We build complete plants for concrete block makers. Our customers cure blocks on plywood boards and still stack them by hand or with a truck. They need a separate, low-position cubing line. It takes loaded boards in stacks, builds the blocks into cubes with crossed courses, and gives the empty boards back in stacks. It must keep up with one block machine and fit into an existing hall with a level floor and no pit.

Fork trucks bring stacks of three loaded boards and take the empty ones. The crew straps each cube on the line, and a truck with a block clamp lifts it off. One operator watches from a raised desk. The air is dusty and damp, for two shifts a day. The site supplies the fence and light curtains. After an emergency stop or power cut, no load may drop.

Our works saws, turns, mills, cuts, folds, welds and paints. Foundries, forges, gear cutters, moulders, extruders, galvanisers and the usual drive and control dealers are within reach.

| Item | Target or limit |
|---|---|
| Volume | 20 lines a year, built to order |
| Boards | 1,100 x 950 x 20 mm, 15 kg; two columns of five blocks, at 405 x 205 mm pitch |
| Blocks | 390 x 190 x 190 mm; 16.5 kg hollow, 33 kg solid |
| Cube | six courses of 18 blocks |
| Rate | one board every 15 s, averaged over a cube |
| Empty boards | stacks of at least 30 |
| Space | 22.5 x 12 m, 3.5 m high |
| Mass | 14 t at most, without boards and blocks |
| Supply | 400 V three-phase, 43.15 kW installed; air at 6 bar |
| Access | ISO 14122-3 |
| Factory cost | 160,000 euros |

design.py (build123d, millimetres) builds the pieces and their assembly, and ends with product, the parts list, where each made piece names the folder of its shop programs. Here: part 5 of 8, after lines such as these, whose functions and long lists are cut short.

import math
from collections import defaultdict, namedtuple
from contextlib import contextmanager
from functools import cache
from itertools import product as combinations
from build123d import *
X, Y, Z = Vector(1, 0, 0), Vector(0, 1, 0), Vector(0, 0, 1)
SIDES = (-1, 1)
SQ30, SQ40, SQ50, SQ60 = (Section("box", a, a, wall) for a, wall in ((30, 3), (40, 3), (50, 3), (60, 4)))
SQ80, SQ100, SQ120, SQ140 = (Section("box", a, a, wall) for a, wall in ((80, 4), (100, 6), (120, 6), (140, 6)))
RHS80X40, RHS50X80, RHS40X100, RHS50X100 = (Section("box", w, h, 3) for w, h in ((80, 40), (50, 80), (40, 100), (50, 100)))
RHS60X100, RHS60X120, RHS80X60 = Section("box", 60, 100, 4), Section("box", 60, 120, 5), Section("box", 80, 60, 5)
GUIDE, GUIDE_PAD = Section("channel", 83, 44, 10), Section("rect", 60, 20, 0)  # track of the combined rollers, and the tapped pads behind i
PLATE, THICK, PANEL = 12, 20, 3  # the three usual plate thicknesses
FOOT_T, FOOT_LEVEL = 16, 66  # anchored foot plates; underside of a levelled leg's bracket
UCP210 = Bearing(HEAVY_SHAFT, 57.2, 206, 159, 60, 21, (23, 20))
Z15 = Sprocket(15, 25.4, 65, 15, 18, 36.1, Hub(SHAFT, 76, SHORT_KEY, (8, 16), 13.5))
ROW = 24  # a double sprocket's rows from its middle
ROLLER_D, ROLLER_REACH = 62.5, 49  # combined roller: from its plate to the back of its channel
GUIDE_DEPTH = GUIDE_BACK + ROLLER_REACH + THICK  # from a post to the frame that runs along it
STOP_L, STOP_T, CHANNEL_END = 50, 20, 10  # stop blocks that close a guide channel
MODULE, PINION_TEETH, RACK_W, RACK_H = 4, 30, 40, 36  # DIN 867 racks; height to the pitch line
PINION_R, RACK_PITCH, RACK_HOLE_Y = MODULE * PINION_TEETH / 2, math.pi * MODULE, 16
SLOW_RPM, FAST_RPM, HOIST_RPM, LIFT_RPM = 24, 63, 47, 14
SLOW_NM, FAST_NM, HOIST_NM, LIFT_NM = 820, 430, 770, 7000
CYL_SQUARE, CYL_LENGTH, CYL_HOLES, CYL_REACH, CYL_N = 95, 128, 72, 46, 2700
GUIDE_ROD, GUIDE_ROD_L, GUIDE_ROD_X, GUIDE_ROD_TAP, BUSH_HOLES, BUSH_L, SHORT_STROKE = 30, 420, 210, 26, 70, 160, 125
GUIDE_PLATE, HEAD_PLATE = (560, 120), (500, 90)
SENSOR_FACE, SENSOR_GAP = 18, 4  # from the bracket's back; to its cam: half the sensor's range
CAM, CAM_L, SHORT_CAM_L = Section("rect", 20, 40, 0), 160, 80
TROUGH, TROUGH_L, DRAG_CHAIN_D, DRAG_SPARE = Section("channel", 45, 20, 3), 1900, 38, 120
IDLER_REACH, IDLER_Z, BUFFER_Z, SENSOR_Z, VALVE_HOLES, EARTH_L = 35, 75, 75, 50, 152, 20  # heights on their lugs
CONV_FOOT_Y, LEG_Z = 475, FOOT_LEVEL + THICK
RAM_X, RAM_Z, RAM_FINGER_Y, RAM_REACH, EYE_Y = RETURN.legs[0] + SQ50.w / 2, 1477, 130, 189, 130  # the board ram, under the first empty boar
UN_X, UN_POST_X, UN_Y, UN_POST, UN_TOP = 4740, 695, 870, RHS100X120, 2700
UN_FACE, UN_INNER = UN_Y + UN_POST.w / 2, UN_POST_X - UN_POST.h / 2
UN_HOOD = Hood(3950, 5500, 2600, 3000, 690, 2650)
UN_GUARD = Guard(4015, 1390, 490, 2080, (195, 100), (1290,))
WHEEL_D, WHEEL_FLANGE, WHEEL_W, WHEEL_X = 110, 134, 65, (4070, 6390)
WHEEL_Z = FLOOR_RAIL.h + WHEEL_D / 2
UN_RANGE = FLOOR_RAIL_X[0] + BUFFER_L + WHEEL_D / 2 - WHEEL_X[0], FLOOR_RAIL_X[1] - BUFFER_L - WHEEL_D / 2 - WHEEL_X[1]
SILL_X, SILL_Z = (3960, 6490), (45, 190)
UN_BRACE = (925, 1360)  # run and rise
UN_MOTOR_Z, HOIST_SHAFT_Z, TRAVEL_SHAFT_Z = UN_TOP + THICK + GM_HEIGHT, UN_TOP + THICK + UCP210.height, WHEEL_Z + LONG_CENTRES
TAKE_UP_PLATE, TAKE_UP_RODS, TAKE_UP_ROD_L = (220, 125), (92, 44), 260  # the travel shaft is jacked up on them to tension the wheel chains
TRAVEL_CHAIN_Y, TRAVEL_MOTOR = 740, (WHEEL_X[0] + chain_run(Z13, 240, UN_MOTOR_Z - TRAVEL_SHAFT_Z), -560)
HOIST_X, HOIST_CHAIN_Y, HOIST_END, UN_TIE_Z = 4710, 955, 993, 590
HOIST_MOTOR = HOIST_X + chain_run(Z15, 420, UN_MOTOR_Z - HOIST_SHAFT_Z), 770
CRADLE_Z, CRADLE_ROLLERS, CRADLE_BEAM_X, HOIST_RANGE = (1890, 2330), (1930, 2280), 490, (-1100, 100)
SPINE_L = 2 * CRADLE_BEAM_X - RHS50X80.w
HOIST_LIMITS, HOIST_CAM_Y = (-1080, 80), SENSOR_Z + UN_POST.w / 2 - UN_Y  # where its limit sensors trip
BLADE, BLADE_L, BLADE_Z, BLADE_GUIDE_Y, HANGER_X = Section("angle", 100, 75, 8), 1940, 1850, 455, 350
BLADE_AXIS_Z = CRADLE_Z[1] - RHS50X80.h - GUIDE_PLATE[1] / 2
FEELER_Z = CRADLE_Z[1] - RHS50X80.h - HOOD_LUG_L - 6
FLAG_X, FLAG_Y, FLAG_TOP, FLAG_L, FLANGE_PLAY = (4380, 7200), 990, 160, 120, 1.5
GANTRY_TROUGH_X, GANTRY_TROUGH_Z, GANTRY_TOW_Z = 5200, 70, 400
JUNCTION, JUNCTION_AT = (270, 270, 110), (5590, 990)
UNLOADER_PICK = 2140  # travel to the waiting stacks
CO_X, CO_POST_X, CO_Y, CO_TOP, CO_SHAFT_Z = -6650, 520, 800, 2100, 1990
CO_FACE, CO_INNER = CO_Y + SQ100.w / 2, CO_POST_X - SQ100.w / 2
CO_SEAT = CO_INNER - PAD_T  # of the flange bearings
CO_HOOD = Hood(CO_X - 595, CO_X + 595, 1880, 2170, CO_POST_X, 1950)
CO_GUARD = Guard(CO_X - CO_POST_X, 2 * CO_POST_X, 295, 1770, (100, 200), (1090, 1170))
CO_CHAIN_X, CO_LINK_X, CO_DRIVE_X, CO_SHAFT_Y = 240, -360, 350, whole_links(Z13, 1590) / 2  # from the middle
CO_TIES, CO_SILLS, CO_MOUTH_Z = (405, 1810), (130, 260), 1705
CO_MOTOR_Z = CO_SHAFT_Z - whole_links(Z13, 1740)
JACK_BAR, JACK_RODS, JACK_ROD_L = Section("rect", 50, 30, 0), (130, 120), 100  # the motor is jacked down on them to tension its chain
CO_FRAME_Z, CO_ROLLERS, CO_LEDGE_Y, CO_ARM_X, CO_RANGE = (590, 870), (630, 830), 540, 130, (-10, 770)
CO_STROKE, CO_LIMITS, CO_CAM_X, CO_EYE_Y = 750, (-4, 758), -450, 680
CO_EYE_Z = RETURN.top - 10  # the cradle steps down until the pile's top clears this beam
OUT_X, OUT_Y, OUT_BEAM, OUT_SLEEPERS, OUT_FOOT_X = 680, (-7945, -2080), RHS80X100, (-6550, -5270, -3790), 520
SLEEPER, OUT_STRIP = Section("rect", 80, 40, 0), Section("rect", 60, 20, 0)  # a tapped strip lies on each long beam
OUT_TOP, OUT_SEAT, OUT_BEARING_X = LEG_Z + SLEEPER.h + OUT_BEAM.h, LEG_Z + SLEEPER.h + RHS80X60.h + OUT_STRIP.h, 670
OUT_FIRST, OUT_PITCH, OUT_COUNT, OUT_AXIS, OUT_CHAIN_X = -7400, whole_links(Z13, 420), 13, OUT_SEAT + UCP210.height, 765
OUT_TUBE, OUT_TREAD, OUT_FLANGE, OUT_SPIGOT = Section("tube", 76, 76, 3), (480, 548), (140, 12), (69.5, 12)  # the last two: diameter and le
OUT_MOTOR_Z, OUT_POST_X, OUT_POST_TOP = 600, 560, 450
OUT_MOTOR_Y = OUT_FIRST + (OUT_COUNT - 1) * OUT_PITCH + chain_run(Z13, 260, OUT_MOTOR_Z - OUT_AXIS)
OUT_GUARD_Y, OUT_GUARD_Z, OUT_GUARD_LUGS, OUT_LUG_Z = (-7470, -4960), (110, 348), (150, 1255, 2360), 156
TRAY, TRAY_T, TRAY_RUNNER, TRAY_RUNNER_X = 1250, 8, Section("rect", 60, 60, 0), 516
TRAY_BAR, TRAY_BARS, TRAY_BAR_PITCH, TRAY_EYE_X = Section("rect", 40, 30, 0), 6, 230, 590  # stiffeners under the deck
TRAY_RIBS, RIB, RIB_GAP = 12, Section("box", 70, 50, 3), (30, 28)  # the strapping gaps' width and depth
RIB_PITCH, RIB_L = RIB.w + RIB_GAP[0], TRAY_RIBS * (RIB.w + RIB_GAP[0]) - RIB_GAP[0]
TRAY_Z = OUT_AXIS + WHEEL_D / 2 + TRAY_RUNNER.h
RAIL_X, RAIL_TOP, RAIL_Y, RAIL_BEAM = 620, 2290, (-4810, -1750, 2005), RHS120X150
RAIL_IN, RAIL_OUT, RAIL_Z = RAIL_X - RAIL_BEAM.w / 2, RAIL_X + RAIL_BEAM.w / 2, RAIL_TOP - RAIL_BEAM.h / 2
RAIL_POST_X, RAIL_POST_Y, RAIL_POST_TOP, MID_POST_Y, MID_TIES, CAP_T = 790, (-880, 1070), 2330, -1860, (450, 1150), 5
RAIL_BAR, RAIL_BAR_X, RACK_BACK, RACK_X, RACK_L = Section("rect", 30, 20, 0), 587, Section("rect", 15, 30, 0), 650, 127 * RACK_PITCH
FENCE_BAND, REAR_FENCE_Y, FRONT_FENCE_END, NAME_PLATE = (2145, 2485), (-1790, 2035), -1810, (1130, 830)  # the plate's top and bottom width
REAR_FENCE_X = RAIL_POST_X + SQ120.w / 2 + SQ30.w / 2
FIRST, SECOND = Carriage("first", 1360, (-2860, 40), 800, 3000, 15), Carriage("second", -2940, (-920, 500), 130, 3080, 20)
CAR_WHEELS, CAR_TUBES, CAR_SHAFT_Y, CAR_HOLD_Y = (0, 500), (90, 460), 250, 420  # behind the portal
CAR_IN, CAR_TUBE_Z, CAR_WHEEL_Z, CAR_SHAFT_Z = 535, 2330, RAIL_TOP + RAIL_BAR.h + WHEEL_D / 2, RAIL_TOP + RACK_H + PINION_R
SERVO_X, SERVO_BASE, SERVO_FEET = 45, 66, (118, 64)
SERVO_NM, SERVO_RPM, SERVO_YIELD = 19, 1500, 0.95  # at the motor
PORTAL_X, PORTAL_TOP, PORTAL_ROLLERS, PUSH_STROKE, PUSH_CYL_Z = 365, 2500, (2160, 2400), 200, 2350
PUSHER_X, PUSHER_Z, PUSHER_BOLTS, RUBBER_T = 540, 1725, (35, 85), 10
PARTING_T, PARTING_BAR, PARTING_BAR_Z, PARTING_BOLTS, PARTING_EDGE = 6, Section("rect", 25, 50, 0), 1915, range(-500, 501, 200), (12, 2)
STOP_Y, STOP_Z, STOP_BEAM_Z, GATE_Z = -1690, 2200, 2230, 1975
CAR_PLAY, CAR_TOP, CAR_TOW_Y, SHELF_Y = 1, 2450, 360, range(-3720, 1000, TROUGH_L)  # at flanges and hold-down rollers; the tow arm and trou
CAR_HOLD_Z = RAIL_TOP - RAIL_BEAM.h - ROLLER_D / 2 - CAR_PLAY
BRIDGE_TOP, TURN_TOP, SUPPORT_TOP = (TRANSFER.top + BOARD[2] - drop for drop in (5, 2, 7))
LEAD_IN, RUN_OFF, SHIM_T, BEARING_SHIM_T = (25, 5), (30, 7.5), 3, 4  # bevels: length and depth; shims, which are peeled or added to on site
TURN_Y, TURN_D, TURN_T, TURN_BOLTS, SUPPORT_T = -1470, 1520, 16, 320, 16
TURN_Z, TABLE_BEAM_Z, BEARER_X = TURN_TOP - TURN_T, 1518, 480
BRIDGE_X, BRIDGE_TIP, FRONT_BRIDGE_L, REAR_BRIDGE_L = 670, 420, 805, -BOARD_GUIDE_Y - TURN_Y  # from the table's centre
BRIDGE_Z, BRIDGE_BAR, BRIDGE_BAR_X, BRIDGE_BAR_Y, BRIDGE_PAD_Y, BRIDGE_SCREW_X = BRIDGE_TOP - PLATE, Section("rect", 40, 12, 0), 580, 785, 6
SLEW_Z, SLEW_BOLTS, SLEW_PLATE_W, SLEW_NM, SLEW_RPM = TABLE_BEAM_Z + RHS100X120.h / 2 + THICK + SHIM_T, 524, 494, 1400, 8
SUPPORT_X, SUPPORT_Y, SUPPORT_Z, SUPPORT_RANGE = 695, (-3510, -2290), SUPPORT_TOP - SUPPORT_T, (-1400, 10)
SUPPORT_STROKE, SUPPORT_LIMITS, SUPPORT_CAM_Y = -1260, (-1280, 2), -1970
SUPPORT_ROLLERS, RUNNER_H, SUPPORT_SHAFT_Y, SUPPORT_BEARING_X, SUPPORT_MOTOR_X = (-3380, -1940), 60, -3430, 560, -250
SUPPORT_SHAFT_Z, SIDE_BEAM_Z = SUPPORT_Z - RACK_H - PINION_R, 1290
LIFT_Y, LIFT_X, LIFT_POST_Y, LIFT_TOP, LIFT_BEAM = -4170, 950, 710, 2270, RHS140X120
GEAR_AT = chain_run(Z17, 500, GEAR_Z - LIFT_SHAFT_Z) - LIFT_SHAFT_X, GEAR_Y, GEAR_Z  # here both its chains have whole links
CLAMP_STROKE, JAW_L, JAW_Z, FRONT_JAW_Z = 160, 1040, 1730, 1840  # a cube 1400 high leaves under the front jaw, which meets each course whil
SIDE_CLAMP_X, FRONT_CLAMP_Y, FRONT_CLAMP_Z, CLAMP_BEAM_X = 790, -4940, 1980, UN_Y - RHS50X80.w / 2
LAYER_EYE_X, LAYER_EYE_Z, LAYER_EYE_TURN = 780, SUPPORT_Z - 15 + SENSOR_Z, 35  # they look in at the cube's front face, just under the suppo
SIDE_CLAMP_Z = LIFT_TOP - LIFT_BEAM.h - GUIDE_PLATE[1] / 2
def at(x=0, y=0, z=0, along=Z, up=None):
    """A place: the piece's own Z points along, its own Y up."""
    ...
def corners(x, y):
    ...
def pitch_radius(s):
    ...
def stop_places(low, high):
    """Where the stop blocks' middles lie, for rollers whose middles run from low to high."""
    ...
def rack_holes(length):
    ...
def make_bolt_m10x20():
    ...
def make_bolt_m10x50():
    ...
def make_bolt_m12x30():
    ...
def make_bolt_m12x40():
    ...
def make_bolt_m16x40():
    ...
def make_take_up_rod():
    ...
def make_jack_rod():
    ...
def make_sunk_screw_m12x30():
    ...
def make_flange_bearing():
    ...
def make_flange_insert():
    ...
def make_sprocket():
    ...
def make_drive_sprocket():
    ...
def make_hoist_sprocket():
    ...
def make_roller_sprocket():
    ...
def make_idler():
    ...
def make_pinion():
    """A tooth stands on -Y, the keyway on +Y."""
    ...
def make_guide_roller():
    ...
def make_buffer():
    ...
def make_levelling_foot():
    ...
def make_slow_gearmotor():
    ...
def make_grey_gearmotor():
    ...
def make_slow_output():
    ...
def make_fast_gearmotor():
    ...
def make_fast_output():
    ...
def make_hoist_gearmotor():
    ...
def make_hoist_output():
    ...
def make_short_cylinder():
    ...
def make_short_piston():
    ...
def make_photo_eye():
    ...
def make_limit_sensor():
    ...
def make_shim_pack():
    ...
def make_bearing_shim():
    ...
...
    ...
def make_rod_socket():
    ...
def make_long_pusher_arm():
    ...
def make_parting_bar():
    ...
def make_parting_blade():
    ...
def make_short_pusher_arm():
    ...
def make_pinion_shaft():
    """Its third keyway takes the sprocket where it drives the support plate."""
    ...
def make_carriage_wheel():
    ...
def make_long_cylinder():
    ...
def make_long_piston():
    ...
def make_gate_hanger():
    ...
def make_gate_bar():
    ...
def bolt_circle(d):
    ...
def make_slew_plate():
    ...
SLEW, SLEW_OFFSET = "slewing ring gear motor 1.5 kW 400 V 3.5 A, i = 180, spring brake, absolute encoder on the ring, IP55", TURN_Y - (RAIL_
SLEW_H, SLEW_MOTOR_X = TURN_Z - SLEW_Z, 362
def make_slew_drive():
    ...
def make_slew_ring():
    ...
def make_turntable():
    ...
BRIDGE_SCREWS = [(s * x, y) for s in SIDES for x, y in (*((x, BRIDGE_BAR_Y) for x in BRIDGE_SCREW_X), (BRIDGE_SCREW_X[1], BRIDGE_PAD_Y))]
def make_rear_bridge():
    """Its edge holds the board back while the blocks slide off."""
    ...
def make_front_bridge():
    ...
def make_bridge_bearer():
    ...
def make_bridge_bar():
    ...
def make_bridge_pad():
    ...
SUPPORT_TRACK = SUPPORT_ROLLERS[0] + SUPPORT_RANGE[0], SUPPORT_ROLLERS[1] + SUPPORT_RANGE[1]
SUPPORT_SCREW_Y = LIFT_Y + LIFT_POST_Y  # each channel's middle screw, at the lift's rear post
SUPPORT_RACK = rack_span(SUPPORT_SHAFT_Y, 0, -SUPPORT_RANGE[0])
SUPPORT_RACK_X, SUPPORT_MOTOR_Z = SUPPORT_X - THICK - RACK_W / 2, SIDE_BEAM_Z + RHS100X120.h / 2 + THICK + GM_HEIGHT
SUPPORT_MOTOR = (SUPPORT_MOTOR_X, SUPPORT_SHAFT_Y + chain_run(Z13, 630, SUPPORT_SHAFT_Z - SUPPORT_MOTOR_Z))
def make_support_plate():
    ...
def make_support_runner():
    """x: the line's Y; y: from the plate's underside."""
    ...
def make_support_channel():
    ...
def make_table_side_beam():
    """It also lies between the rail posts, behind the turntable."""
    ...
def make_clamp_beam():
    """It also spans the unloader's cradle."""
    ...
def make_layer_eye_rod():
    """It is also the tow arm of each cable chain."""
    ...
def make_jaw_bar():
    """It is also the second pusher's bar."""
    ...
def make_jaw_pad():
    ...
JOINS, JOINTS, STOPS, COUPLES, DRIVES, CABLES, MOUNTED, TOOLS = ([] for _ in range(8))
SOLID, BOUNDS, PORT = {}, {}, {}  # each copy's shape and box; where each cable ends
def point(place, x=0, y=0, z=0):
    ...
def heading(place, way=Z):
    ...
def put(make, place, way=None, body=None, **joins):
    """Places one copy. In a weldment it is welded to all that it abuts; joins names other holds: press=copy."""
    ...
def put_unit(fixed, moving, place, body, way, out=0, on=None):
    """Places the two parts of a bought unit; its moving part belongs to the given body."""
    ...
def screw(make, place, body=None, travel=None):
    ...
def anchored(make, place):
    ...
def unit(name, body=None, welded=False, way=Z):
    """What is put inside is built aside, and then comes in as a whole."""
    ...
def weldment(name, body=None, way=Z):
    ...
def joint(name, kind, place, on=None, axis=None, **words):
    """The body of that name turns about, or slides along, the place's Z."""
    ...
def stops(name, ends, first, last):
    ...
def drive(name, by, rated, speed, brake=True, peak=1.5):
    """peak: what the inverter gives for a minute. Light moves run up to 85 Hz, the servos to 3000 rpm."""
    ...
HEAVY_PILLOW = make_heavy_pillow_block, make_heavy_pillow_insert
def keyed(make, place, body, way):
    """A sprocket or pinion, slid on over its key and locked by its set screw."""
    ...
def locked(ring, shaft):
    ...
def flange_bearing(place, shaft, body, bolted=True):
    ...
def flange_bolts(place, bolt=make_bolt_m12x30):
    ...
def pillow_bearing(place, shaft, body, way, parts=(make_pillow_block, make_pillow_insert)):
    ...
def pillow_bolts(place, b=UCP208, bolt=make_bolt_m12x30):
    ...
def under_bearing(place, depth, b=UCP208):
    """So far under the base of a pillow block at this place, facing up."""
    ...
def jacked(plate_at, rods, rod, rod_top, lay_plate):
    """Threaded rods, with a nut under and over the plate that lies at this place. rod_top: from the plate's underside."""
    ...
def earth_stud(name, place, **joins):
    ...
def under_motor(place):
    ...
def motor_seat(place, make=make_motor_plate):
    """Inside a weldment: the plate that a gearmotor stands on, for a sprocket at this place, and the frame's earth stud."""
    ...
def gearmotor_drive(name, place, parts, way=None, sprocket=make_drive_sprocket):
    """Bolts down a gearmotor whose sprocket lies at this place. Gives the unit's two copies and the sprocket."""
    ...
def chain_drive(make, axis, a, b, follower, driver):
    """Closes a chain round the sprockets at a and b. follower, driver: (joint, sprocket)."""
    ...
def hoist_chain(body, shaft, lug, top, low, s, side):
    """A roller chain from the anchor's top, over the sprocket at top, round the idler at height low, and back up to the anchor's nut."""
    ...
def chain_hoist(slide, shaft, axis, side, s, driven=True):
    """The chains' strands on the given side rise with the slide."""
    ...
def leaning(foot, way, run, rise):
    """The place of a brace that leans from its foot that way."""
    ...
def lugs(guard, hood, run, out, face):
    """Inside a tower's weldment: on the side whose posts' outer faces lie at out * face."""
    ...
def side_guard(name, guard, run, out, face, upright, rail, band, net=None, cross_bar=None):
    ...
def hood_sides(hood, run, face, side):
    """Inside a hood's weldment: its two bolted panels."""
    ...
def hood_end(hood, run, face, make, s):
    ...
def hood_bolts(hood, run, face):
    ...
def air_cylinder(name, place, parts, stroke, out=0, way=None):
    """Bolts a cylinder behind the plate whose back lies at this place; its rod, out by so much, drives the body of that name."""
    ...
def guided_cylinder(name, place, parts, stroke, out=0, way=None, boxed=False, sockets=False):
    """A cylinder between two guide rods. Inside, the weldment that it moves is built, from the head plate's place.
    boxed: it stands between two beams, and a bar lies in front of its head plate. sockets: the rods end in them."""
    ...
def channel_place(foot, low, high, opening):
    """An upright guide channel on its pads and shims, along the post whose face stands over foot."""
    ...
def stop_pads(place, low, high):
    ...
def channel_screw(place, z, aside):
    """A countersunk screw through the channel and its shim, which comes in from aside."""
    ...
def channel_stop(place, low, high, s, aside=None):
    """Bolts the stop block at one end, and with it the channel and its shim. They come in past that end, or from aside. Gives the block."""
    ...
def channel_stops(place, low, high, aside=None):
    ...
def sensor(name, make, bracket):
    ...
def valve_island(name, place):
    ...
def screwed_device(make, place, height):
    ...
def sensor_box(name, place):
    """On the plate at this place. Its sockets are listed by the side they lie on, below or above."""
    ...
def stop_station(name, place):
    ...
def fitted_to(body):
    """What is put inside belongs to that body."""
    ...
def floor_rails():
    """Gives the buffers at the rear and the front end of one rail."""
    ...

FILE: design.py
def unloader():
    buffers = floor_rails()
    travel, hoist, posts = "unloader travel", "unloader hoist", [(k, s) for k in SIDES for s in SIDES]
    travel_motor, hoist_motor = at(*TRAVEL_MOTOR, UN_MOTOR_Z, -Y), at(*HOIST_MOTOR, UN_MOTOR_Z, Y)
    travel_bearings, hoist_bearings = ([at(x, s * UN_Y, z, Y) for s in SIDES] for x, z in ((WHEEL_X[0], TRAVEL_SHAFT_Z), (HOIST_X, HOIST_SHAFT_Z)))
    idlers = [at(HOIST_X, s * (HOIST_CHAIN_Y - IDLER_REACH - THICK), UN_TIE_Z + RHS60X100.w / 2, Y * s) for s in SIDES]
    junction = at(JUNCTION_AT[0], -UN_FACE, JUNCTION_AT[1], -Y)
    cam = Vector(UN_X + CRADLE_BEAM_X - RHS50X80.w / 2, HOIST_CAM_Y, CRADLE_Z[1] + CAM.h / 2)
    limits = {"travel limit": at(FLAG_X[0], -UN_FACE, FLAG_TOP + SENSOR_GAP + SENSOR_FACE, -Z, -Y)}
    for s, end, trip in zip(SIDES, ("lower", "upper"), HOIST_LIMITS):
        limits[f"hoist {end} limit"] = at(cam.X + CAM_L + SENSOR_GAP + SENSOR_FACE, cam.Y - SENSOR_Z, cam.Z + trip + s * CAM.h / 2, -X, Y)
    low, high = CRADLE_ROLLERS[0] + HOIST_RANGE[0], CRADLE_ROLLERS[1] + HOIST_RANGE[1]
    channels = [channel_place((UN_X + k * UN_INNER, s * UN_Y), low, high, -X * k) for k, s in posts]
    with unit("unloader", travel):
        with weldment("gantry frame"):
            for s in SIDES:
                put(make_sill_top, at(SILL_X[0], s * UN_Y, SILL_Z[1] - THICK / 2, X))
                for y in (UN_POST.w / 2, PLATE - UN_POST.w / 2):
                    put(make_sill_web, at(0, s * UN_Y + y, 0, -Y), Y if y > 0 else -Y)
                for k in SIDES:
                    put(make_gantry_post, at(UN_X + k * UN_POST_X, s * UN_Y, SILL_Z[1], Z, -X * k))
                put(make_gantry_tie, at(UN_X - UN_INNER, s * UN_Y, UN_TIE_Z, X, Y))
                put(make_gantry_beam, at(UN_X - UN_INNER, s * UN_Y, UN_TOP - SQ100.h / 2, X))
                put(make_gantry_brace, leaning((UN_X + UN_POST_X + UN_POST.h / 2 + UN_BRACE[0], s * UN_Y, SILL_Z[1]), -X, *UN_BRACE), Z)
            for x in (*(m + k * 100 for m in (TRAVEL_MOTOR[0], HOIST_MOTOR[0]) for k in SIDES), UN_X + UN_POST_X):
                put(make_gantry_joist, at(x, SQ100.w / 2 - UN_Y, UN_TOP - RHS50X100.h / 2, Y))
            for place in (travel_motor, hoist_motor):
                motor_seat(place)
            for s, place in zip(SIDES, hoist_bearings):
                put(make_take_up_base, under_bearing(place, THICK, UCP210))
                put(make_take_up_base, at(WHEEL_X[0], s * UN_Y, UN_TOP))
            put(make_layer_eye_rod, at(UN_X + UN_POST_X, -UN_FACE, GANTRY_TOW_Z, -Y))
            for s, place in zip(SIDES, idlers):
                put(make_idler_lug, place)
                lugs(UN_GUARD, UN_HOOD, X, Y * s, UN_FACE)
            put(make_junction_plate, junction)
            for place in channels:
                stop_pads(place, low, high)
            for place in limits.values():
                put(make_sensor_bracket, place)

        wheels, sprockets = {}, {}
        for (k, x), s in combinations(enumerate(WHEEL_X), SIDES):
            body = f"{('drive', 'idle')[k]} wheel {'near' if s < 0 else 'far'}"
            with unit(body, body, way=-Z):
                axle = put(make_drive_axle, at(x, s * (TRAVEL_CHAIN_Y - 25), WHEEL_Z, Y * s))
                wheels[k, s] = body, put(make_rail_wheel, at(x, s * UN_Y - WHEEL_W / 2, WHEEL_Z, Y), Y * s, press=axle)  # shrunk on
            for i in SIDES:
                flange_bearing(at(x, s * UN_Y + i * UN_POST.w / 2, WHEEL_Z, Y * i), axle, body)
            if not k:
                sprockets[s] = keyed(make_sprocket, at(x, s * TRAVEL_CHAIN_Y, WHEEL_Z, Y), body, -Y * s)
            joint(body, "hinge", at(x, s * UN_Y, WHEEL_Z, Y))

        blades = {s: at(UN_X, s * BLADE_GUIDE_Y, BLADE_AXIS_Z, Y * s) for s in SIDES}
        valves = at(UN_X, -BLADE_GUIDE_Y + 20, CRADLE_Z[1])
        with unit("cradle with channels", hoist, way=[Y * -1900]):
            inner = UN_INNER - GUIDE_DEPTH
            with weldment("cradle"):
                for s in SIDES:
                    for z in (CRADLE_Z[0] + RHS50X80.h / 2, CRADLE_Z[1] - RHS50X80.h / 2):
                        put(make_cradle_rail, at(UN_X - inner, s * UN_Y, z, X))
                    for k in SIDES:
                        put(make_cradle_strut, at(UN_X + k * CRADLE_BEAM_X, s * UN_Y, CRADLE_Z[0] + RHS50X80.h))
                        put(make_cradle_end, at(UN_X + k * inner, s * UN_Y, CRADLE_Z[0], X * k))
                    put(make_anchor_lug, at(HOIST_X - pitch_radius(Z15), s * HOIST_CHAIN_Y, CRADLE_Z[1], Z, Y * s))
                for k in SIDES:
                    put(make_clamp_beam, at(UN_X + k * CRADLE_BEAM_X, RHS50X80.w / 2 - UN_Y, CRADLE_Z[1] - RHS50X80.h / 2, Y))
                for s in SIDES:
                    put(make_cradle_spine, at(UN_X - CRADLE_BEAM_X + RHS50X80.w / 2, s * (BLADE_GUIDE_Y + THICK / 2), CRADLE_Z[1] - RHS50X80.h / 2, X))
                    put(make_guide_plate, blades[s])
                put(make_valve_plate, valves)
                put(make_limit_cam, at(*cam, X), Z)
                put(make_hood_lug, at(UN_X + CRADLE_BEAM_X, 0, FEELER_Z + 6))
                feeler = put(make_feeler_disc, at(UN_X + CRADLE_BEAM_X, 0, FEELER_Z, Z, X))
            rollers = [screw(make_guide_roller, at(UN_X + k * (inner + THICK), s * UN_Y, z, X * k)) for k, s in posts for z in CRADLE_ROLLERS]
            for place in channels:
                put(make_gantry_channel, place, -heading(place, Y), travel)
        ends = [channel_stops(place, low, high) for place in channels][0]
        joint(hoist, "slide", at(UN_X, 0, CRADLE_Z[1]), range=HOIST_RANGE, after={travel: UNLOADER_PICK})
        stops(hoist, HOIST_RANGE, (rollers[0], ends[0]), (rollers[1], ends[1]))
        with fitted_to(hoist):
            valve_island("blade valves", valves)
            screw(make_photo_eye, at(UN_X + CRADLE_BEAM_X + 70, 0, FEELER_Z, -Z))
            PORT["stack top eye"] = at(UN_X + CRADLE_BEAM_X + 70, 0, FEELER_Z + 58)
            for s in SIDES:
                name = "near blade" if s < 0 else "far blade"
                with guided_cylinder(name, blades[s], (make_short_cylinder, make_short_piston), SHORT_STROKE, SHORT_STROKE, [Y * s * 25, Z * -500]) as head, weldment(name + " weldment"):
                    put(make_blade_plate, head)
                    y = abs(head.position.Y) + THICK
                    for k in SIDES:
                        put(make_blade_hanger, at(UN_X + k * HANGER_X, s * (y + RHS60X100.w / 2), BLADE_Z + 40, Z, X))
                    blade = put(make_blade, at(UN_X - s * BLADE_L / 2, s * (y + RHS60X100.w + BLADE.wall), BLADE_Z, X * s, -Y * s), Y * s)
        TOOLS.append({"on": blade, "at": [UN_X, 0, BLADE_Z], "payload_kg": 800})

        for place in travel_bearings:
            seat = under_bearing(place, THICK)
            jacked(seat, TAKE_UP_RODS, make_take_up_rod, UN_TOP + TAKE_UP_ROD_L - seat.position.Z, lambda way: put(make_take_up_plate, seat, way))
        body, axis, top = "travel shaft", at(WHEEL_X[0], 0, TRAVEL_SHAFT_Z, Y), {}
        with unit(body):
            shaft = put(make_travel_shaft, axis * Pos(0, 0, -UN_FACE), body=body)
            driven = keyed(make_drive_sprocket, axis * Pos(0, 0, TRAVEL_MOTOR[1]), body, -Y)
            for s, place in zip(SIDES, travel_bearings):
                top[s] = keyed(make_sprocket, axis * Pos(0, 0, s * TRAVEL_CHAIN_Y), body, Y * s)
                pillow_bearing(place, shaft, body, Y * s)
        for place in travel_bearings:
            pillow_bolts(place)
        joint(body, "hinge", axis)
        by, wheel = gearmotor_drive(travel, travel_motor, (make_fast_gearmotor, make_fast_output))
        chain_drive(make_link_chain, Y, point(axis, z=TRAVEL_MOTOR[1]), travel_motor.position, (travel + " motor", wheel), (body, driven))
        for s in SIDES:
            pair = [(body, top[s]), (wheels[0, s][0], sprockets[s])][::-s]
            chain_drive(make_stack_chain, Y, (WHEEL_X[0], s * TRAVEL_CHAIN_Y, WHEEL_Z), point(axis, z=s * TRAVEL_CHAIN_Y), *pair)
        for (k, s), (body, wheel) in wheels.items():
            if k or s < 0:
                COUPLES.append({"follows": body, "drive": travel, "ratio": math.degrees(2 / WHEEL_D), "between": [wheel, f"Floor rail-{1 + (s > 0)}"], "friction": True})
        drive(travel, by, FAST_NM / WHEEL_D * 2000, FAST_RPM * math.pi * WHEEL_D / 60)

        body, axis = "hoist shaft", at(HOIST_X, 0, HOIST_SHAFT_Z, Y)
        with unit(body):
            shaft = put(make_hoist_shaft, axis * Pos(0, 0, -HOIST_END), body=body)
            driven = keyed(make_hoist_sprocket, axis * Pos(0, 0, HOIST_MOTOR[1]), body, Y)
            for s, place in zip(SIDES, hoist_bearings):
                pillow_bearing(place, shaft, body, Y * s, HEAVY_PILLOW)
                keyed(make_hoist_sprocket, axis * Pos(0, 0, s * HOIST_CHAIN_Y), body, Y * s)
        for place in hoist_bearings:
            pillow_bolts(place, UCP210, make_bolt_m16x40)
        joint(body, "hinge", axis)
        by, wheel = gearmotor_drive(hoist, hoist_motor, (make_hoist_gearmotor, make_hoist_output), sprocket=make_hoist_sprocket)
        chain_drive(make_hoist_drive_chain, Y, point(axis, z=HOIST_MOTOR[1]), hoist_motor.position, (hoist + " motor", wheel), (body, driven))
        for s, place in zip(SIDES, idlers):
            screw(make_idler, place * Pos(0, IDLER_Z, THICK))
            hoist_chain(hoist, body, CRADLE_Z[1], point(axis, z=s * HOIST_CHAIN_Y), place.position.Z + IDLER_Z, Z15, -X)
        chain_hoist(hoist, body, Y, -X, Z15)
        drive(hoist, by, HOIST_NM / pitch_radius(Z15) * 1000, HOIST_RPM * Z15.teeth * Z15.pitch / 60)

        for name, place in limits.items():
            sensor(name, make_limit_sensor, place)
        screwed_device(make_junction_box, junction * Pos(0, 0, 6), JUNCTION[1])
        for s in SIDES:
            side_guard(f"gantry guard {s}", UN_GUARD, X, Y * s, UN_FACE, make_gantry_guard_upright, make_gantry_guard_rail, make_gantry_band, cross_bar=make_gantry_guard_rail)
        with weldment("gantry hood"):
            hood_sides(UN_HOOD, X, UN_FACE, make_gantry_hood_side)
            for s in SIDES:
                hood_end(UN_HOOD, X, UN_FACE, make_gantry_hood_end, s)
        hood_bolts(UN_HOOD, X, UN_FACE)
    joint(travel, "slide", at(UN_X, 0, WHEEL_Z, X), range=UN_RANGE, lifts_off=True)
    stops(travel, UN_RANGE, (wheels[0, 1][1], buffers[0]), (wheels[1, 1][1], buffers[1]))


def collector():
    lift, posts = "board collector", [(k, s) for k in SIDES for s in SIDES]
    motor_at, inner = at(CO_X + CO_DRIVE_X, CO_SHAFT_Y, CO_MOTOR_Z, X), CO_INNER - GUIDE_DEPTH
    idlers = {(k, s): at(CO_X + k * (CO_CHAIN_X - IDLER_REACH - THICK), s * CO_SHAFT_Y, CO_TIES[0] + SQ50.h / 2, X * k) for k, s in posts}
    seat, jack_z = under_motor(motor_at), PLATE + RHS60X100.w - JACK_BAR.h
    cam = Vector(CO_X + CO_CAM_X, CO_LEDGE_Y + RHS50X80.w / 2, CO_FRAME_Z[1] - RHS50X80.h / 2)
    sensors = {"collector eye": at(CO_X, CO_EYE_Y + 3, CO_EYE_Z + SENSOR_Z, -Y, -Z)}
    for s, end, trip in zip(SIDES, ("lower", "upper"), CO_LIMITS):
        sensors[f"collector {end} limit"] = at(cam.X - CAM.w / 2 - SENSOR_GAP - SENSOR_FACE, CO_Y - SQ100.w / 2, cam.Z + trip + s * CAM.h / 2, X, -Y)
    box, stop = (at(CO_X - CO_POST_X - SQ100.w / 2, CO_Y, z, -X) for z in (500, 1200))
    channels = [channel_place((CO_X + k * CO_INNER, s * CO_Y), *CO_TRACK, -X * k) for k, s in posts]
    with unit("collector"):
        with weldment("collector frame"):
            for k, s in posts:
                put(make_collector_post, at(CO_X + k * CO_POST_X, s * CO_Y, PLATE, Z, -X * k))
                anchored(make_collector_foot, at(CO_X + k * CO_POST_X, s * CO_Y, 0))
            for k, z in ((-1, CO_SILLS[0]), (1, CO_SILLS[0]), (1, CO_SILLS[1] + 60), (-1, CO_TOP - 50), (1, CO_TOP - 50)):
                put(make_collector_beam, at(CO_X + k * CO_POST_X, SQ100.w / 2 - CO_Y, z, Y))
            put(make_collector_beam, at(CO_X + CO_POST_X, SQ100.w / 2 - CO_Y, CO_MOUTH_Z, Y, X), X)
            for s, z in combinations(SIDES, CO_TIES):
                put(make_collector_tie, at(CO_X - CO_INNER, s * CO_Y, z, X))
            put(make_collector_sill, at(CO_X - CO_INNER, CO_SHAFT_Y, PLATE + RHS60X100.w / 2, X, Y))
            for k, s in posts:
                put(make_jack_bar, at(seat.position.X + k * JACK_RODS[1], CO_SHAFT_Y + s * RHS60X100.h / 2, jack_z + JACK_BAR.h / 2, Y * s), Y * s)
            for place in idlers.values():
                put(make_idler_lug, place)
            for (k, s), place in zip(posts, channels):
                stop_pads(place, *CO_TRACK)
                put(make_flange_pad, at(CO_X + k * CO_INNER, s * CO_SHAFT_Y, CO_SHAFT_Z, -X * k, Y), -X * k)
            put(make_collector_eye_arm, at(CO_X - PLATE / 2, CO_Y - SQ50.w / 2, CO_TIES[1], X), -Y)
            for place in sensors.values():
                put(make_sensor_bracket, place, -Y)
            put(make_box_plate, box, -X)
            put(make_box_plate, stop, -X)
            for s in SIDES:
                lugs(CO_GUARD, CO_HOOD, X, Y * s, CO_FACE)

        def lay_seat(way):
            with weldment("collector motor seat", way=[*way, Y * 400]):
                motor_seat(motor_at, make_jack_motor_plate)

        jacked(seat, JACK_RODS, make_jack_rod, jack_z + JACK_ROD_L - seat.position.Z, lay_seat)
        by, wheel = gearmotor_drive(lift, motor_at, (make_grey_gearmotor, make_slow_output), Y)
        for name, place in sensors.items():
            sensor(name, make_limit_sensor if "limit" in name else make_photo_eye, place)
        with unit("collector cradle with channels", lift, way=[Y * -1800]):
            with weldment("collector cradle"):
                upper = CO_FRAME_Z[1] - RHS50X80.h / 2
                for s in SIDES:
                    for z in (CO_FRAME_Z[0] + RHS50X80.h / 2, upper):
                        put(make_collector_rail, at(CO_X - inner, s * CO_Y, z, X))
                    ledge = put(make_cradle_spine, at(CO_X - SPINE_L / 2, s * CO_LEDGE_Y, upper, X))
                    for k in SIDES:
                        put(make_collector_end, at(CO_X + k * inner, s * CO_Y, CO_FRAME_Z[0], X * k))
                        put(make_collector_arm, at(CO_X + k * CO_ARM_X, s * (CO_LEDGE_Y + RHS50X80.w / 2), upper, Y * s))
                        put(make_anchor_lug, at(CO_X + k * CO_CHAIN_X, s * CO_SHAFT_Y + pitch_radius(Z15), CO_FRAME_Z[1]))
                put(make_collector_yoke, at(CO_X + (SPINE_L - RHS50X80.w) / 2, RHS50X80.w / 2 - CO_LEDGE_Y, upper, Y))
                put(make_limit_cam, at(*cam, Y), Z)
            rollers = [screw(make_guide_roller, at(CO_X + k * (inner + THICK), s * CO_Y, z, X * k)) for k, s in posts for z in CO_ROLLERS]
            for place in channels:
                put(make_collector_channel, place, -heading(place, Y), "frame")
        ends = [channel_stops(place, *CO_TRACK) for place in channels][0]
        joint(lift, "slide", at(CO_X, 0, CO_FRAME_Z[1]), range=CO_RANGE)
        stops(lift, CO_RANGE, (rollers[0], ends[0]), (rollers[1], ends[1]))
        TOOLS.append({"on": ledge, "at": [CO_X, 0, CO_FRAME_Z[1]], "payload_kg": 750})

        links = {}
        for s in SIDES:
            body, axis = f"collector shaft {'near' if s < 0 else 'far'}", at(CO_X, s * CO_SHAFT_Y, CO_SHAFT_Z, X)
            seats = [at(CO_X + k * CO_SEAT, s * CO_SHAFT_Y, CO_SHAFT_Z, -X * k, Y) for k in SIDES]
            with unit(body):
                shaft = put(make_collector_shaft, axis * Pos(0, 0, 4 - CO_SEAT), body=body)
                for k in SIDES:
                    keyed(make_sprocket, axis * Pos(0, 0, k * CO_CHAIN_X), body, X * k)
                links[s] = body, keyed(make_drive_sprocket, axis * Pos(0, 0, CO_LINK_X), body, -X)
                if s > 0:
                    driven = body, keyed(make_drive_sprocket, axis * Pos(0, 0, CO_DRIVE_X), body, X)
                for place in seats:
                    locked(put_unit(make_flange_bearing, make_flange_insert, place, body, -heading(place))[1], shaft)
            for place in seats:
                flange_bolts(place)
            joint(body, "hinge", axis)
            for k in SIDES:
                screw(make_idler, idlers[k, s] * Pos(0, IDLER_Z, THICK))
                hoist_chain(lift, body, CO_FRAME_Z[1], point(axis, z=k * CO_CHAIN_X), idlers[k, s].position.Z + IDLER_Z, Z15, Y)
        chain_drive(make_collector_link_chain, X, *((CO_X + CO_LINK_X, s * CO_SHAFT_Y, CO_SHAFT_Z) for s in SIDES), links[-1], links[1])
        chain_drive(make_collector_drive_chain, X, motor_at.position, point(axis, z=CO_DRIVE_X), (lift + " motor", wheel), driven)
        chain_hoist(lift, driven[0], X, Y, Z15)
        drive(lift, by, SLOW_NM / pitch_radius(Z15) * 1000, SLOW_RPM * Z15.teeth * Z15.pitch / 60)
        sensor_box("collector box", box)
        stop_station("collector", stop)
        for s in SIDES:
            side_guard(f"collector guard {s}", CO_GUARD, X, Y * s, CO_FACE, make_collector_guard_upright, make_collector_guard_rail, make_collector_band, make_collector_mesh, make_collector_guard_bar)
        with weldment("collector hood"):
            hood_sides(CO_HOOD, X, CO_FACE, make_collector_hood_side)
            for s in SIDES:
                hood_end(CO_HOOD, X, CO_FACE, make_collector_hood_end, s)
        hood_bolts(CO_HOOD, X, CO_FACE)


def outfeed():
    motor_at, beam_z, buffer_z = at(OUT_CHAIN_X - ROW, OUT_MOTOR_Y, OUT_MOTOR_Z, X), OUT_TOP - OUT_BEAM.h / 2, TRAY_Z + TRAY_T / 2
    tray_eye = at(TRAY_EYE_X + SENSOR_Z, LIFT_Y - TRAY / 2 + 5, OUT_SEAT - OUT_STRIP.h + 6, Z, -X)
    feet = [at(s * OUT_FOOT_X, y - 75, 0, Z, -Y) for y in (*OUT_Y, *OUT_SLEEPERS) for s in SIDES]
    with unit("outfeed conveyor"):
        with weldment("outfeed frame"):
            for y in OUT_Y:
                if y == OUT_Y[1]:
                    for s in SIDES:
                        put(make_outfeed_beam, at(s * OUT_X, OUT_START, OUT_SEAT - OUT_STRIP.h - RHS80X60.h / 2, Y))
                        put(make_outfeed_strip, at(s * OUT_BEARING_X, OUT_START, OUT_SEAT - OUT_STRIP.h / 2, Y), Z)
                    put(make_outfeed_tie, at(0, OUT_START, LEG_Z + SLEEPER.h + SQ30.h / 2, Y))
                put(make_outfeed_end, at(-OUT_FACE, y, beam_z, X))
            for y in (*OUT_Y, *OUT_SLEEPERS):
                put(make_sleeper, at(-OUT_FACE - 20, y, LEG_Z + SLEEPER.h / 2, X), -Z)
            for place in feet:
                put(make_foot_bracket, place * Pos(0, 0, FOOT_LEVEL), -Z)
            for s in SIDES:
                put(make_end_post, at(s * OUT_POST_X, OUT_Y[0], OUT_TOP, Z, X))
                put(make_end_post_cap, at(s * OUT_POST_X, OUT_Y[0], OUT_POST_TOP - CAP_T, Z, X))
                put(make_buffer_lug, at(s * OUT_POST_X, OUT_START, buffer_z - BUFFER_Z, Y), Y)
            put(make_pedestal, at(OUT_X - 60, OUT_Y[1], OUT_TOP, Z, X))
            motor_seat(motor_at)
            for y in OUT_GUARD_LUGS:
                put(make_hood_lug, at(OUT_FACE, OUT_GUARD_Y[0] + y, OUT_LUG_Z, X))
            eye = at(EYE_Y, OUT_SLEEPERS[0] - SLEEPER.w / 2, LEG_Z + 22, Z, -Y)
            put(make_sensor_bracket, eye)
            put(make_sensor_bracket, tray_eye, -X)
        for place in feet:
            MOUNTED.append(put(make_levelling_foot, place, -Z))
        for s in SIDES:
            screw(make_buffer, at(s * OUT_POST_X, OUT_START + THICK, buffer_z, Y))
        sensor("outfeed eye", make_photo_eye, eye)
        sensor("tray eye", make_photo_eye, tray_eye)
        wheels = []
        for k, y in enumerate(OUT_ROLLERS, 1):
            body = "outfeed" if k == OUT_COUNT else f"outfeed roller {k}"
            seats = [at(s * OUT_BEARING_X, y, OUT_AXIS, X) for s in SIDES]
            with unit(body + " assembly", way=[Z * 10, Y * -60, Z * 300]):
                shaft = put(make_roller_shaft, at(-OUT_BEARING_X - UCP210.width / 2, y, OUT_AXIS, X), body=body)
                for s in SIDES:
                    if s > 0:
                        put(make_roller_tube, at(0.25 - OUT_TREAD[0], y, OUT_AXIS, X), [X * 1400], body)
                    put(make_roller_wheel, at(s * (OUT_TREAD[0] - OUT_SPIGOT[1]), y, OUT_AXIS, X * s), X * s, body, press=shaft)  # shrunk on
                for s, seat in zip(SIDES, seats):
                    pillow_bearing(seat, shaft, body, X * s, HEAVY_PILLOW)
                wheels.append((body, keyed(make_roller_sprocket, at(OUT_CHAIN_X, y, OUT_AXIS, X), body, X)))
            for seat in seats:
                pillow_bolts(seat, UCP210, make_bolt_m16x40)
            joint(body, "hinge", at(0, y, OUT_AXIS, X))
        for k, y in enumerate(OUT_ROLLERS[:-1]):
            x = OUT_CHAIN_X + SIDES[k % 2] * ROW
            chain_drive(make_roller_chain, X, (x, y, OUT_AXIS), (x, y + OUT_PITCH, OUT_AXIS), wheels[k], wheels[k + 1])
        by, wheel = gearmotor_drive("outfeed", motor_at, (make_slow_gearmotor, make_slow_output))
        chain_drive(make_roller_chain, X, (OUT_CHAIN_X - ROW, OUT_ROLLERS[-1], OUT_AXIS), motor_at.position, ("outfeed motor", wheel), wheels[-1])
        drive("outfeed", by, SLOW_NM, SLOW_RPM * 6)
        put(make_chain_guard, at(OUT_GUARD_X, OUT_GUARD_Y[0], 0, Y), X)
        for y in OUT_GUARD_LUGS:
            screw(make_bolt_m10x20, at(OUT_GUARD_X, OUT_GUARD_Y[0] + y, OUT_LUG_Z, X))


def tray(name, y, way):
    """Gives its ribs."""
    with weldment(name, name, way):
        put(make_tray_deck, at(0, y, TRAY_Z))
        for s in SIDES:
            put(make_tray_runner, at(s * TRAY_RUNNER_X, y - TRAY / 2 + 10, TRAY_Z - TRAY_RUNNER.h / 2, Y), -Z)
        for k in range(TRAY_BARS):
            put(make_tray_bar, at(TRAY_RUNNER.w / 2 - TRAY_RUNNER_X, y + (k - (TRAY_BARS - 1) / 2) * TRAY_BAR_PITCH, TRAY_Z - TRAY_BAR.h / 2, X), -Z)
        ribs = [put(make_tray_rib, at((k - (TRAY_RIBS - 1) / 2) * RIB_PITCH, y - RIB_L / 2, TRAY_Z + TRAY_T + RIB.h / 2, Y), Z) for k in range(TRAY_RIBS)]
    return ribs


def on_side(s, inner, y, z=0, t=THICK):
    """The place of an upright plate whose own X runs along the line, with its inner face at s * inner."""
    return at(s * inner - t * (s < 0), y, z, X)


def fence(x, ends, rail, net, way, last=make_fence_upright):
    """Two bays of mesh along Y, inside a weldment."""
    half, out = SQ30.w / 2, X * math.copysign(1, x)
    for z in (FENCE_BAND[0] + half, FENCE_BAND[1] - half):
        put(rail, at(x, ends[0], z, Y), way)
    uprights = ends[0] + half, sum(ends) / 2, ends[1] - half
    for y, make in zip(uprights, (make_fence_upright, make_fence_upright, last)):
        put(make, at(x, y, FENCE_BAND[0] + SQ30.w, Z, out), way)
    for y in uprights[:2]:
        put(net, at(x - 1, y + half, FENCE_BAND[0] + SQ30.w, X), way)


def buffer_lugs(c):
    return [at(s * (RAIL_BAR_X + 5), y + k * THICK, RAIL_TOP, -Y * k) for s in SIDES for y, k in zip(rail_bar_ends(c), SIDES)]

SHELF_X = -RAIL_OUT - TROUGH.w / 2
STOP_PLACE, STOP_VALVES = at(0, STOP_Y, STOP_Z, -Z), at(400, STOP_Y - (GUIDE_PLATE[1] + RHS50X100.w) / 2, STOP_BEAM_Z + RHS50X100.h / 2)


def rail_frame():
    """Inside the cuber's weldment."""
    for s in SIDES:
        put(make_front_rail_beam, at(s * RAIL_X, RAIL_Y[0], RAIL_Z, Y), Z)
        put(make_rear_rail_beam, at(s * RAIL_X, RAIL_Y[1], RAIL_Z, Y), Z)
        for y in RAIL_POST_Y:
            put(make_rail_stub, at(s * RAIL_OUT, y, RAIL_Z, X * s), X * s)
            put(make_rail_post, at(s * RAIL_POST_X, y, FOOT_T), X * s)
            anchored(make_foot_plate, at(s * RAIL_POST_X, y, 0))
            put(make_rail_post_cap, at(s * RAIL_POST_X, y, RAIL_POST_TOP - CAP_T))
        for c, track in ((FIRST, make_rear_rail_bar), (SECOND, make_front_rail_bar)):
            put(track, at(s * RAIL_BAR_X, rail_bar_ends(c)[0], RAIL_TOP + RAIL_BAR.h / 2, Y))
            start, length = carriage_rack(c)
            for k in range(round(length / RACK_L)):
                put(make_front_rack_back, at(s * (RACK_X - RACK_W / 2 - RACK_BACK.w / 2), start + k * RACK_L, RAIL_TOP + RACK_BACK.h / 2, Y))
    for place in buffer_lugs(FIRST) + buffer_lugs(SECOND):
        put(make_buffer_lug, place, Z)
    for y in SHELF_Y:
        put(make_cable_shelf, at(SHELF_X, y, LIFT_TOP, Y), Z)
    put(make_stop_beam, at(-RAIL_IN, RAIL_Y[2] - RHS50X100.w / 2, RAIL_Z - 15, X))
    for s in SIDES:
        put(make_stop_beam, at(-RAIL_IN, STOP_Y + s * (GUIDE_PLATE[1] + RHS50X100.w) / 2, STOP_BEAM_Z, X))
    put(make_guide_plate, STOP_PLACE, Z)
    put(make_valve_plate, STOP_VALVES, Z)

    put(make_table_side_beam, at(SQ120.w / 2 - RAIL_POST_X, RAIL_POST_Y[0], TABLE_BEAM_Z, X), Y)
    put(make_slew_plate, at(0, TURN_Y - SLEW_OFFSET, SLEW_Z - SHIM_T - THICK), Z)
    earth_stud("turntable", at(SLEW_PLATE_W / 2, TURN_Y + 260, SLEW_Z - SHIM_T - THICK / 2, X))
    z = BRIDGE_Z - SHIM_T - BRIDGE_BAR.h / 2
    for s in SIDES:
        put(make_bridge_bearer, at(s * BEARER_X, TURN_Y - FRONT_BRIDGE_L, z - (BRIDGE_BAR.h + RHS60X100.h) / 2, Y), Z)
    for k in SIDES:
        put(make_bridge_bar, at(-BRIDGE_BAR_X, TURN_Y + k * BRIDGE_BAR_Y, z, X), Z)
        for s in SIDES:
            put(make_bridge_pad, at(s * (BEARER_X - RHS60X100.w / 2), TURN_Y + k * BRIDGE_PAD_Y, z, X * s), Z)

    for s in SIDES:
        fence(s * REAR_FENCE_X, REAR_FENCE_Y, make_rear_fence_rail, make_rear_fence_mesh, X * s)
    y, inner = REAR_FENCE_Y[1] - SQ30.w / 2, REAR_FENCE_X - SQ30.w / 2
    for z in (FENCE_BAND[0] + SQ30.w / 2, FENCE_BAND[1] - SQ30.w / 2):
        put(make_end_fence_rail, at(-inner, y, z, X), Y)
    put(make_end_fence_mesh, at(-inner, y + 1, FENCE_BAND[0] + SQ30.w, -Y), Y)
    put(make_name_plate, at(0, REAR_FENCE_Y[1], 0, Y), Y)


def parting_pusher(c, name):
    """Its arms clear the blocks that it leaves on the board, and pass under the layer stop's raised gate."""
    face, middle = c.y - c.reach, PARTING_BAR_Z + PARTING_BAR.h / 2
    with weldment(name + " portal", name):
        portal(c, make_short_portal_leg, PARTING_BAR_Z)
        for s in SIDES:
            put(make_long_pusher_arm, on_side(s, PORTAL_X - THICK, c.y, PARTING_BAR_Z), -Y)
        put(make_parting_bar, at(-PUSHER_X, face + PARTING_T + PARTING_BAR.w / 2, middle, X), -Y)
    put(make_parting_blade, at(0, face + PARTING_T, PUSHER_Z, -Y), -Y, name)
    for x in PARTING_BOLTS:
        screw(make_bolt_m10x20, at(x, face, middle, -Y), name)


def padded_pusher(c, name):
    face, middle = c.y - c.reach, PUSHER_Z + RHS60X120.h / 2
    with weldment(name + " portal", name):
        portal(c, make_portal_leg, PUSHER_Z)
    with unit(name, name, way=-Y):
        with weldment(name + " weldment"):
            beam = put(make_jaw_bar, at(-JAW_L / 2, face + RUBBER_T + RHS60X120.w / 2, middle, X))
            for s in SIDES:
                put(make_short_pusher_arm, on_side(s, PORTAL_X - THICK, c.y, PUSHER_Z), Y)
        put(make_jaw_pad, at(0, face + RUBBER_T, middle, -Y), -Y, glue=beam)
    for s, z in combinations(SIDES, PUSHER_BOLTS):
        screw(make_bolt_m12x30, at(s * (PORTAL_X + GUIDE.wall), c.y, PUSHER_Z + z, X * s), name)


def portal(c, leg, foot):
    """Inside a pusher's weldment."""
    put(make_portal_head, at(-PORTAL_X - GUIDE.h, c.y, PORTAL_TOP + SQ60.h / 2, X))
    put(make_rod_socket, at(0, c.y, PUSH_CYL_Z + CYL_REACH), -Z)
    for s in SIDES:
        put(leg, at(s * PORTAL_X, c.y, foot, Z, X * s), -Z)


def carriage(c, servo, fit_pusher, rack_piece):
    name, pusher, pinions = f"{c.name} carriage", f"{c.name} pusher", f"{c.name} pinion shaft"
    start, length = carriage_rack(c)
    racks = [put(rack_piece, at(s * RACK_X, start, RAIL_TOP, Y), Z) for s in SIDES]
    for s, y in combinations(SIDES, rack_holes(length)):
        screw(make_bolt_m10x50, at(s * (RACK_X + RACK_W / 2), start + y, RAIL_TOP + RACK_HOLE_Y, X * s))
    buffers = [screw(make_buffer, place * Pos(0, BUFFER_Z, THICK)) for place in buffer_lugs(c)]
    shaft_y, outer = c.y + CAR_SHAFT_Y, CAR_IN + THICK
    valves = at(-290, c.y + CAR_TUBES[1], CAR_TUBE_Z + SQ80.h / 2)
    eye = at(290, c.y + CAR_TUBES[1] + SQ80.w / 2, CAR_TUBE_Z, -Z, Y)
    with unit(name, name):
        with weldment(name + " frame"):
            for y in CAR_TUBES:
                if y == CAR_TUBES[1]:
                    put(make_servo_plate, at(SERVO_X, c.y + sum(CAR_TUBES) / 2, CAR_SHAFT_Z - SERVO_BASE - THICK))
                put(make_carriage_tube, at(-CAR_IN, c.y + y, CAR_TUBE_Z, X))
            for s in SIDES:
                put(make_carriage_side, on_side(s, CAR_IN, c.y), X * s)
                put(make_portal_bracket, on_side(s, PORTAL_X + ROLLER_REACH, c.y), -Y)
            put(make_cylinder_shelf, at(0, c.y, PUSH_CYL_Z), -Y)
            put(make_layer_eye_rod, at(-RAIL_OUT - TROUGH.w, c.y + CAR_TOW_Y, CAR_TOP + SQ30.h / 2, X), Z)
            put(make_valve_plate, valves)
            put(make_sensor_bracket, eye)
            earth_stud(name, at(SERVO_X + 40, c.y + CAR_TUBES[1], CAR_TUBE_Z + SQ80.h / 2))
        gear = at(SERVO_X, shaft_y, CAR_SHAFT_Z)
        by = put_unit(*servo, gear, pinions, Z)
        for x, y in corners(*SERVO_FEET):
            screw(make_bolt_m12x30, gear * Pos(x, y, 15 - SERVO_BASE))
        rings = []
        for s in SIDES:
            seat = at(s * CAR_IN, shaft_y, CAR_SHAFT_Z, -X * s)
            rings.append(put_unit(make_flange_bearing, make_flange_insert, seat, pinions, Z)[1])
            flange_bolts(seat)
        shaft = put(make_pinion_shaft, at(-RACK_X - 25, shaft_y, CAR_SHAFT_Z, X), X, pinions, press=by[1])  # clamped by the gear unit's shrink disc
        for ring in rings:
            locked(ring, shaft)
        gears = [keyed(make_pinion, at(s * RACK_X, shaft_y, CAR_SHAFT_Z, X * s), pinions, X * s) for s in SIDES]
        joint(pinions, "hinge", at(0, shaft_y, CAR_SHAFT_Z, X))
        wheels = [screw(make_carriage_wheel, at(s * outer, c.y + y, CAR_WHEEL_Z, X * s)) for s in SIDES for y in CAR_WHEELS]
        valve_island(name + " valves", valves)
        sensor(name + " eye", make_photo_eye, eye)
        PORT[name] = gear * at(0, 105, c.top - CAR_SHAFT_Z - 150, Y)

        air_cylinder(pusher, at(0, c.y, PUSH_CYL_Z, Z, X), (make_long_cylinder, make_long_piston), PUSH_STROKE)
        for s, z in combinations(SIDES, PORTAL_ROLLERS):
            screw(make_guide_roller, at(s * (PORTAL_X + ROLLER_REACH), c.y, z, -X * s))
        fit_pusher(c, pusher)
    for s in SIDES:
        screw(make_guide_roller, at(s * outer, c.y + CAR_HOLD_Y, CAR_HOLD_Z, X * s), name)
    joint(name, "slide", at(0, c.y, CAR_WHEEL_Z, Y), range=c.range)
    stops(name, c.range, (wheels[0], buffers[0]), (wheels[1], buffers[1]))
    COUPLES.append({"follows": pinions, "drive": name, "ratio": -math.degrees(1 / PINION_R), "between": [gears[0], racks[0]]})
    drive(name, by, SERVO_NM * c.ratio * SERVO_YIELD / PINION_R * 1000, SERVO_RPM / c.ratio * math.tau * PINION_R / 60, peak=2.5)


def layer_stop():
    with guided_cylinder("layer stop", STOP_PLACE, (make_long_cylinder, make_long_piston), PUSH_STROKE, way=[Z * -100, Y * 400], boxed=True) as head, weldment("gate"):
        put(make_head_plate, head)
        for s in SIDES:
            put(make_gate_hanger, at(s * 130, STOP_Y, GATE_Z + RHS40X100.h), -Z)
        put(make_gate_bar, at(-PUSHER_X, STOP_Y, GATE_Z + RHS40X100.h / 2, X), -Z)
    valve_island("stop valves", STOP_VALVES)


def turntable():
    base = at(0, TURN_Y, SLEW_Z)
    for x, y in bolt_circle(SLEW_BOLTS):
        put(make_shim_pack, base * Pos(x, y, -SHIM_T), Z)
    by = put_unit(make_slew_drive, make_slew_ring, base, "turntable", [Z * 200, Y * 200, Z * 1200])
    for x, y in bolt_circle(SLEW_BOLTS):
        screw(make_bolt_m12x40, base * Pos(x, y, 15), travel=160)
    top = put(make_turntable, at(0, TURN_Y, TURN_Z), [Z * 35, Y * -4400], "turntable")
    for x, y in bolt_circle(TURN_BOLTS):
        screw(make_sunk_screw_m12x30, at(x, TURN_Y + y, TURN_TOP), "turntable")
    for k, make in zip(SIDES, (make_front_bridge, make_rear_bridge)):
        bridge = at(0, TURN_Y, BRIDGE_Z, Z, Y * k)
        for x, y in BRIDGE_SCREWS:
            put(make_shim_pack, bridge * Pos(x, y, -SHIM_T), Z)
        put(make, bridge, [Z * 40, Y * k * 3600])
        for x, y in BRIDGE_SCREWS:
            screw(make_sunk_screw_m12x30, bridge * Pos(x, y, PLATE))
    joint("turntable", "hinge", base, range=[-180, 180])
    drive("turntable", by, SLEW_NM, SLEW_RPM * 6)
    TOOLS.append({"on": top, "at": [0, TURN_Y, TURN_TOP], "payload_kg": 660})
    PORT["turntable"] = base * at(SLEW_MOTOR_X, 116, -205, Y)


SUPPORT_CHANNELS = [at(s * (SUPPORT_X + ROLLER_REACH), stop_places(*SUPPORT_TRACK)[0] - STOP_L / 2 - CHANNEL_END, SUPPORT_Z - RUNNER_H / 2, Y, -X * s) for s in SIDES]
SUPPORT_BEARINGS = [at(s * SUPPORT_BEARING_X, SUPPORT_SHAFT_Y, SUPPORT_SHAFT_Z, X) for s in SIDES]
SUPPORT_MOTOR_AT = at(*SUPPORT_MOTOR, SUPPORT_MOTOR_Z, -X)
SUPPORT_SENSORS = {f"support {end} limit": at(-SUPPORT_X - SENSOR_GAP - SENSOR_FACE, SUPPORT_CAM_Y + trip + s * CAM.h / 2, SUPPORT_Z - (RUNNER_H + GUIDE.w) / 2, X, -Z)
                   for s, end, trip in zip(SIDES, ("front", "rear"), SUPPORT_LIMITS)}


def support_plate():
    name, body, rear_stops = "support plate", "support shaft", []
    with weldment("left support channel", way=[Y * -3400]):
        put(make_support_channel, SUPPORT_CHANNELS[0])
        for place in SUPPORT_SENSORS.values():
            put(make_sensor_bracket, place, heading(place, Y))
    put(make_support_channel, SUPPORT_CHANNELS[1], [Y * -3400])
    for place in SUPPORT_CHANNELS:
        channel_screw(place, SUPPORT_SCREW_Y - place.position.Y, Z * 100)
        rear_stops.append(channel_stop(place, *SUPPORT_TRACK, 1))
    by, wheel = gearmotor_drive(name, SUPPORT_MOTOR_AT, (make_fast_gearmotor, make_fast_output))
    for place in SUPPORT_BEARINGS:
        put(make_bearing_shim, under_bearing(place, BEARING_SHIM_T), Z)
    with unit(body, way=[Z * 20, Y * -300]):
        shaft = put(make_pinion_shaft, at(-RACK_X - 25, SUPPORT_SHAFT_Y, SUPPORT_SHAFT_Z, X, -Z), body=body)
        driven = keyed(make_drive_sprocket, at(SUPPORT_MOTOR[0], SUPPORT_SHAFT_Y, SUPPORT_SHAFT_Z, X, -Z), body, -X)
        for s, place in zip(SIDES, SUPPORT_BEARINGS):
            pillow_bearing(place, shaft, body, X * s)
            pinion = keyed(make_pinion, at(s * RACK_X, SUPPORT_SHAFT_Y, SUPPORT_SHAFT_Z, X * s, -Z), body, X * s)
    for place in SUPPORT_BEARINGS:
        pillow_bolts(place, bolt=make_bolt_m12x40)
    joint(body, "hinge", at(0, SUPPORT_SHAFT_Y, SUPPORT_SHAFT_Z, X))
    chain_drive(make_stack_drive_chain, X, (SUPPORT_MOTOR[0], SUPPORT_SHAFT_Y, SUPPORT_SHAFT_Z), SUPPORT_MOTOR_AT.position, (name + " motor", wheel), (body, driven))
    for limit, place in SUPPORT_SENSORS.items():
        sensor(limit, make_limit_sensor, place)
    with unit(name, name, way=[Y * -3400]):
        with weldment(name + " weldment"):
            top = put(make_support_plate, at(0, sum(SUPPORT_Y) / 2, SUPPORT_Z))
            for s in SIDES:
                put(make_support_runner, on_side(s, SUPPORT_X - THICK, 0, SUPPORT_Z), -Z)
            put(make_short_limit_cam, at(CAM.w / 2 - SUPPORT_X, SUPPORT_CAM_Y, SUPPORT_Z - RUNNER_H, -Z), -Z)
        rollers = [screw(make_guide_roller, at(s * SUPPORT_X, y, SUPPORT_Z - RUNNER_H / 2, X * s)) for s in SIDES for y in SUPPORT_ROLLERS]
    for s in SIDES:
        teeth_down = put(make_front_rack, at(s * SUPPORT_RACK_X, SUPPORT_RACK[0], SUPPORT_Z, Y, -Z), [X * -s * (RACK_W + 8), Y * -1800], name)
        for y in rack_holes(SUPPORT_RACK[1]):
            screw(make_bolt_m10x50, at(s * (SUPPORT_RACK_X - RACK_W / 2), SUPPORT_RACK[0] + y, SUPPORT_Z - RACK_HOLE_Y, -X * s), name)
    front_stops = [channel_stop(place, *SUPPORT_TRACK, -1) for place in SUPPORT_CHANNELS]
    joint(name, "slide", at(0, SUPPORT_Y[0], SUPPORT_Z, Y), range=SUPPORT_RANGE)
    stops(name, SUPPORT_RANGE, (rollers[0], front_stops[0]), (rollers[1], rear_stops[0]))
    COUPLES.append({"follows": body, "drive": name, "ratio": -math.degrees(1 / PINION_R), "between": [pinion, teeth_down]})
    drive(name, by, FAST_NM / PINION_R * 1000, FAST_RPM * math.tau * PINION_R / 60)
    TOOLS.append({"on": top, "at": [0, sum(SUPPORT_Y) / 2, SUPPORT_TOP], "payload_kg": 660})


LIFT_ENDS = [LIFT_Y + k * LIFT_POST_Y for k in SIDES]
GEAR_PLACE = at(*GEAR_AT, Y)
CLAMPS = {"left clamp": at(-SIDE_CLAMP_X, LIFT_Y, SIDE_CLAMP_Z, X), "right clamp": at(SIDE_CLAMP_X, LIFT_Y, SIDE_CLAMP_Z, -X), "front clamp": at(0, FRONT_CLAMP_Y, FRONT_CLAMP_Z, Y)}
LAYER_EYES = [at(s * LAYER_EYE_X, FRONT_CLAMP_Y - SQ30.w / 2, LAYER_EYE_Z, (-X * s).rotate(Axis.Z, -s * LAYER_EYE_TURN), -Z) * Pos(0, 0, -3) for s in SIDES]
LIFT_VALVES = at(200, LIFT_ENDS[0], LIFT_TOP)
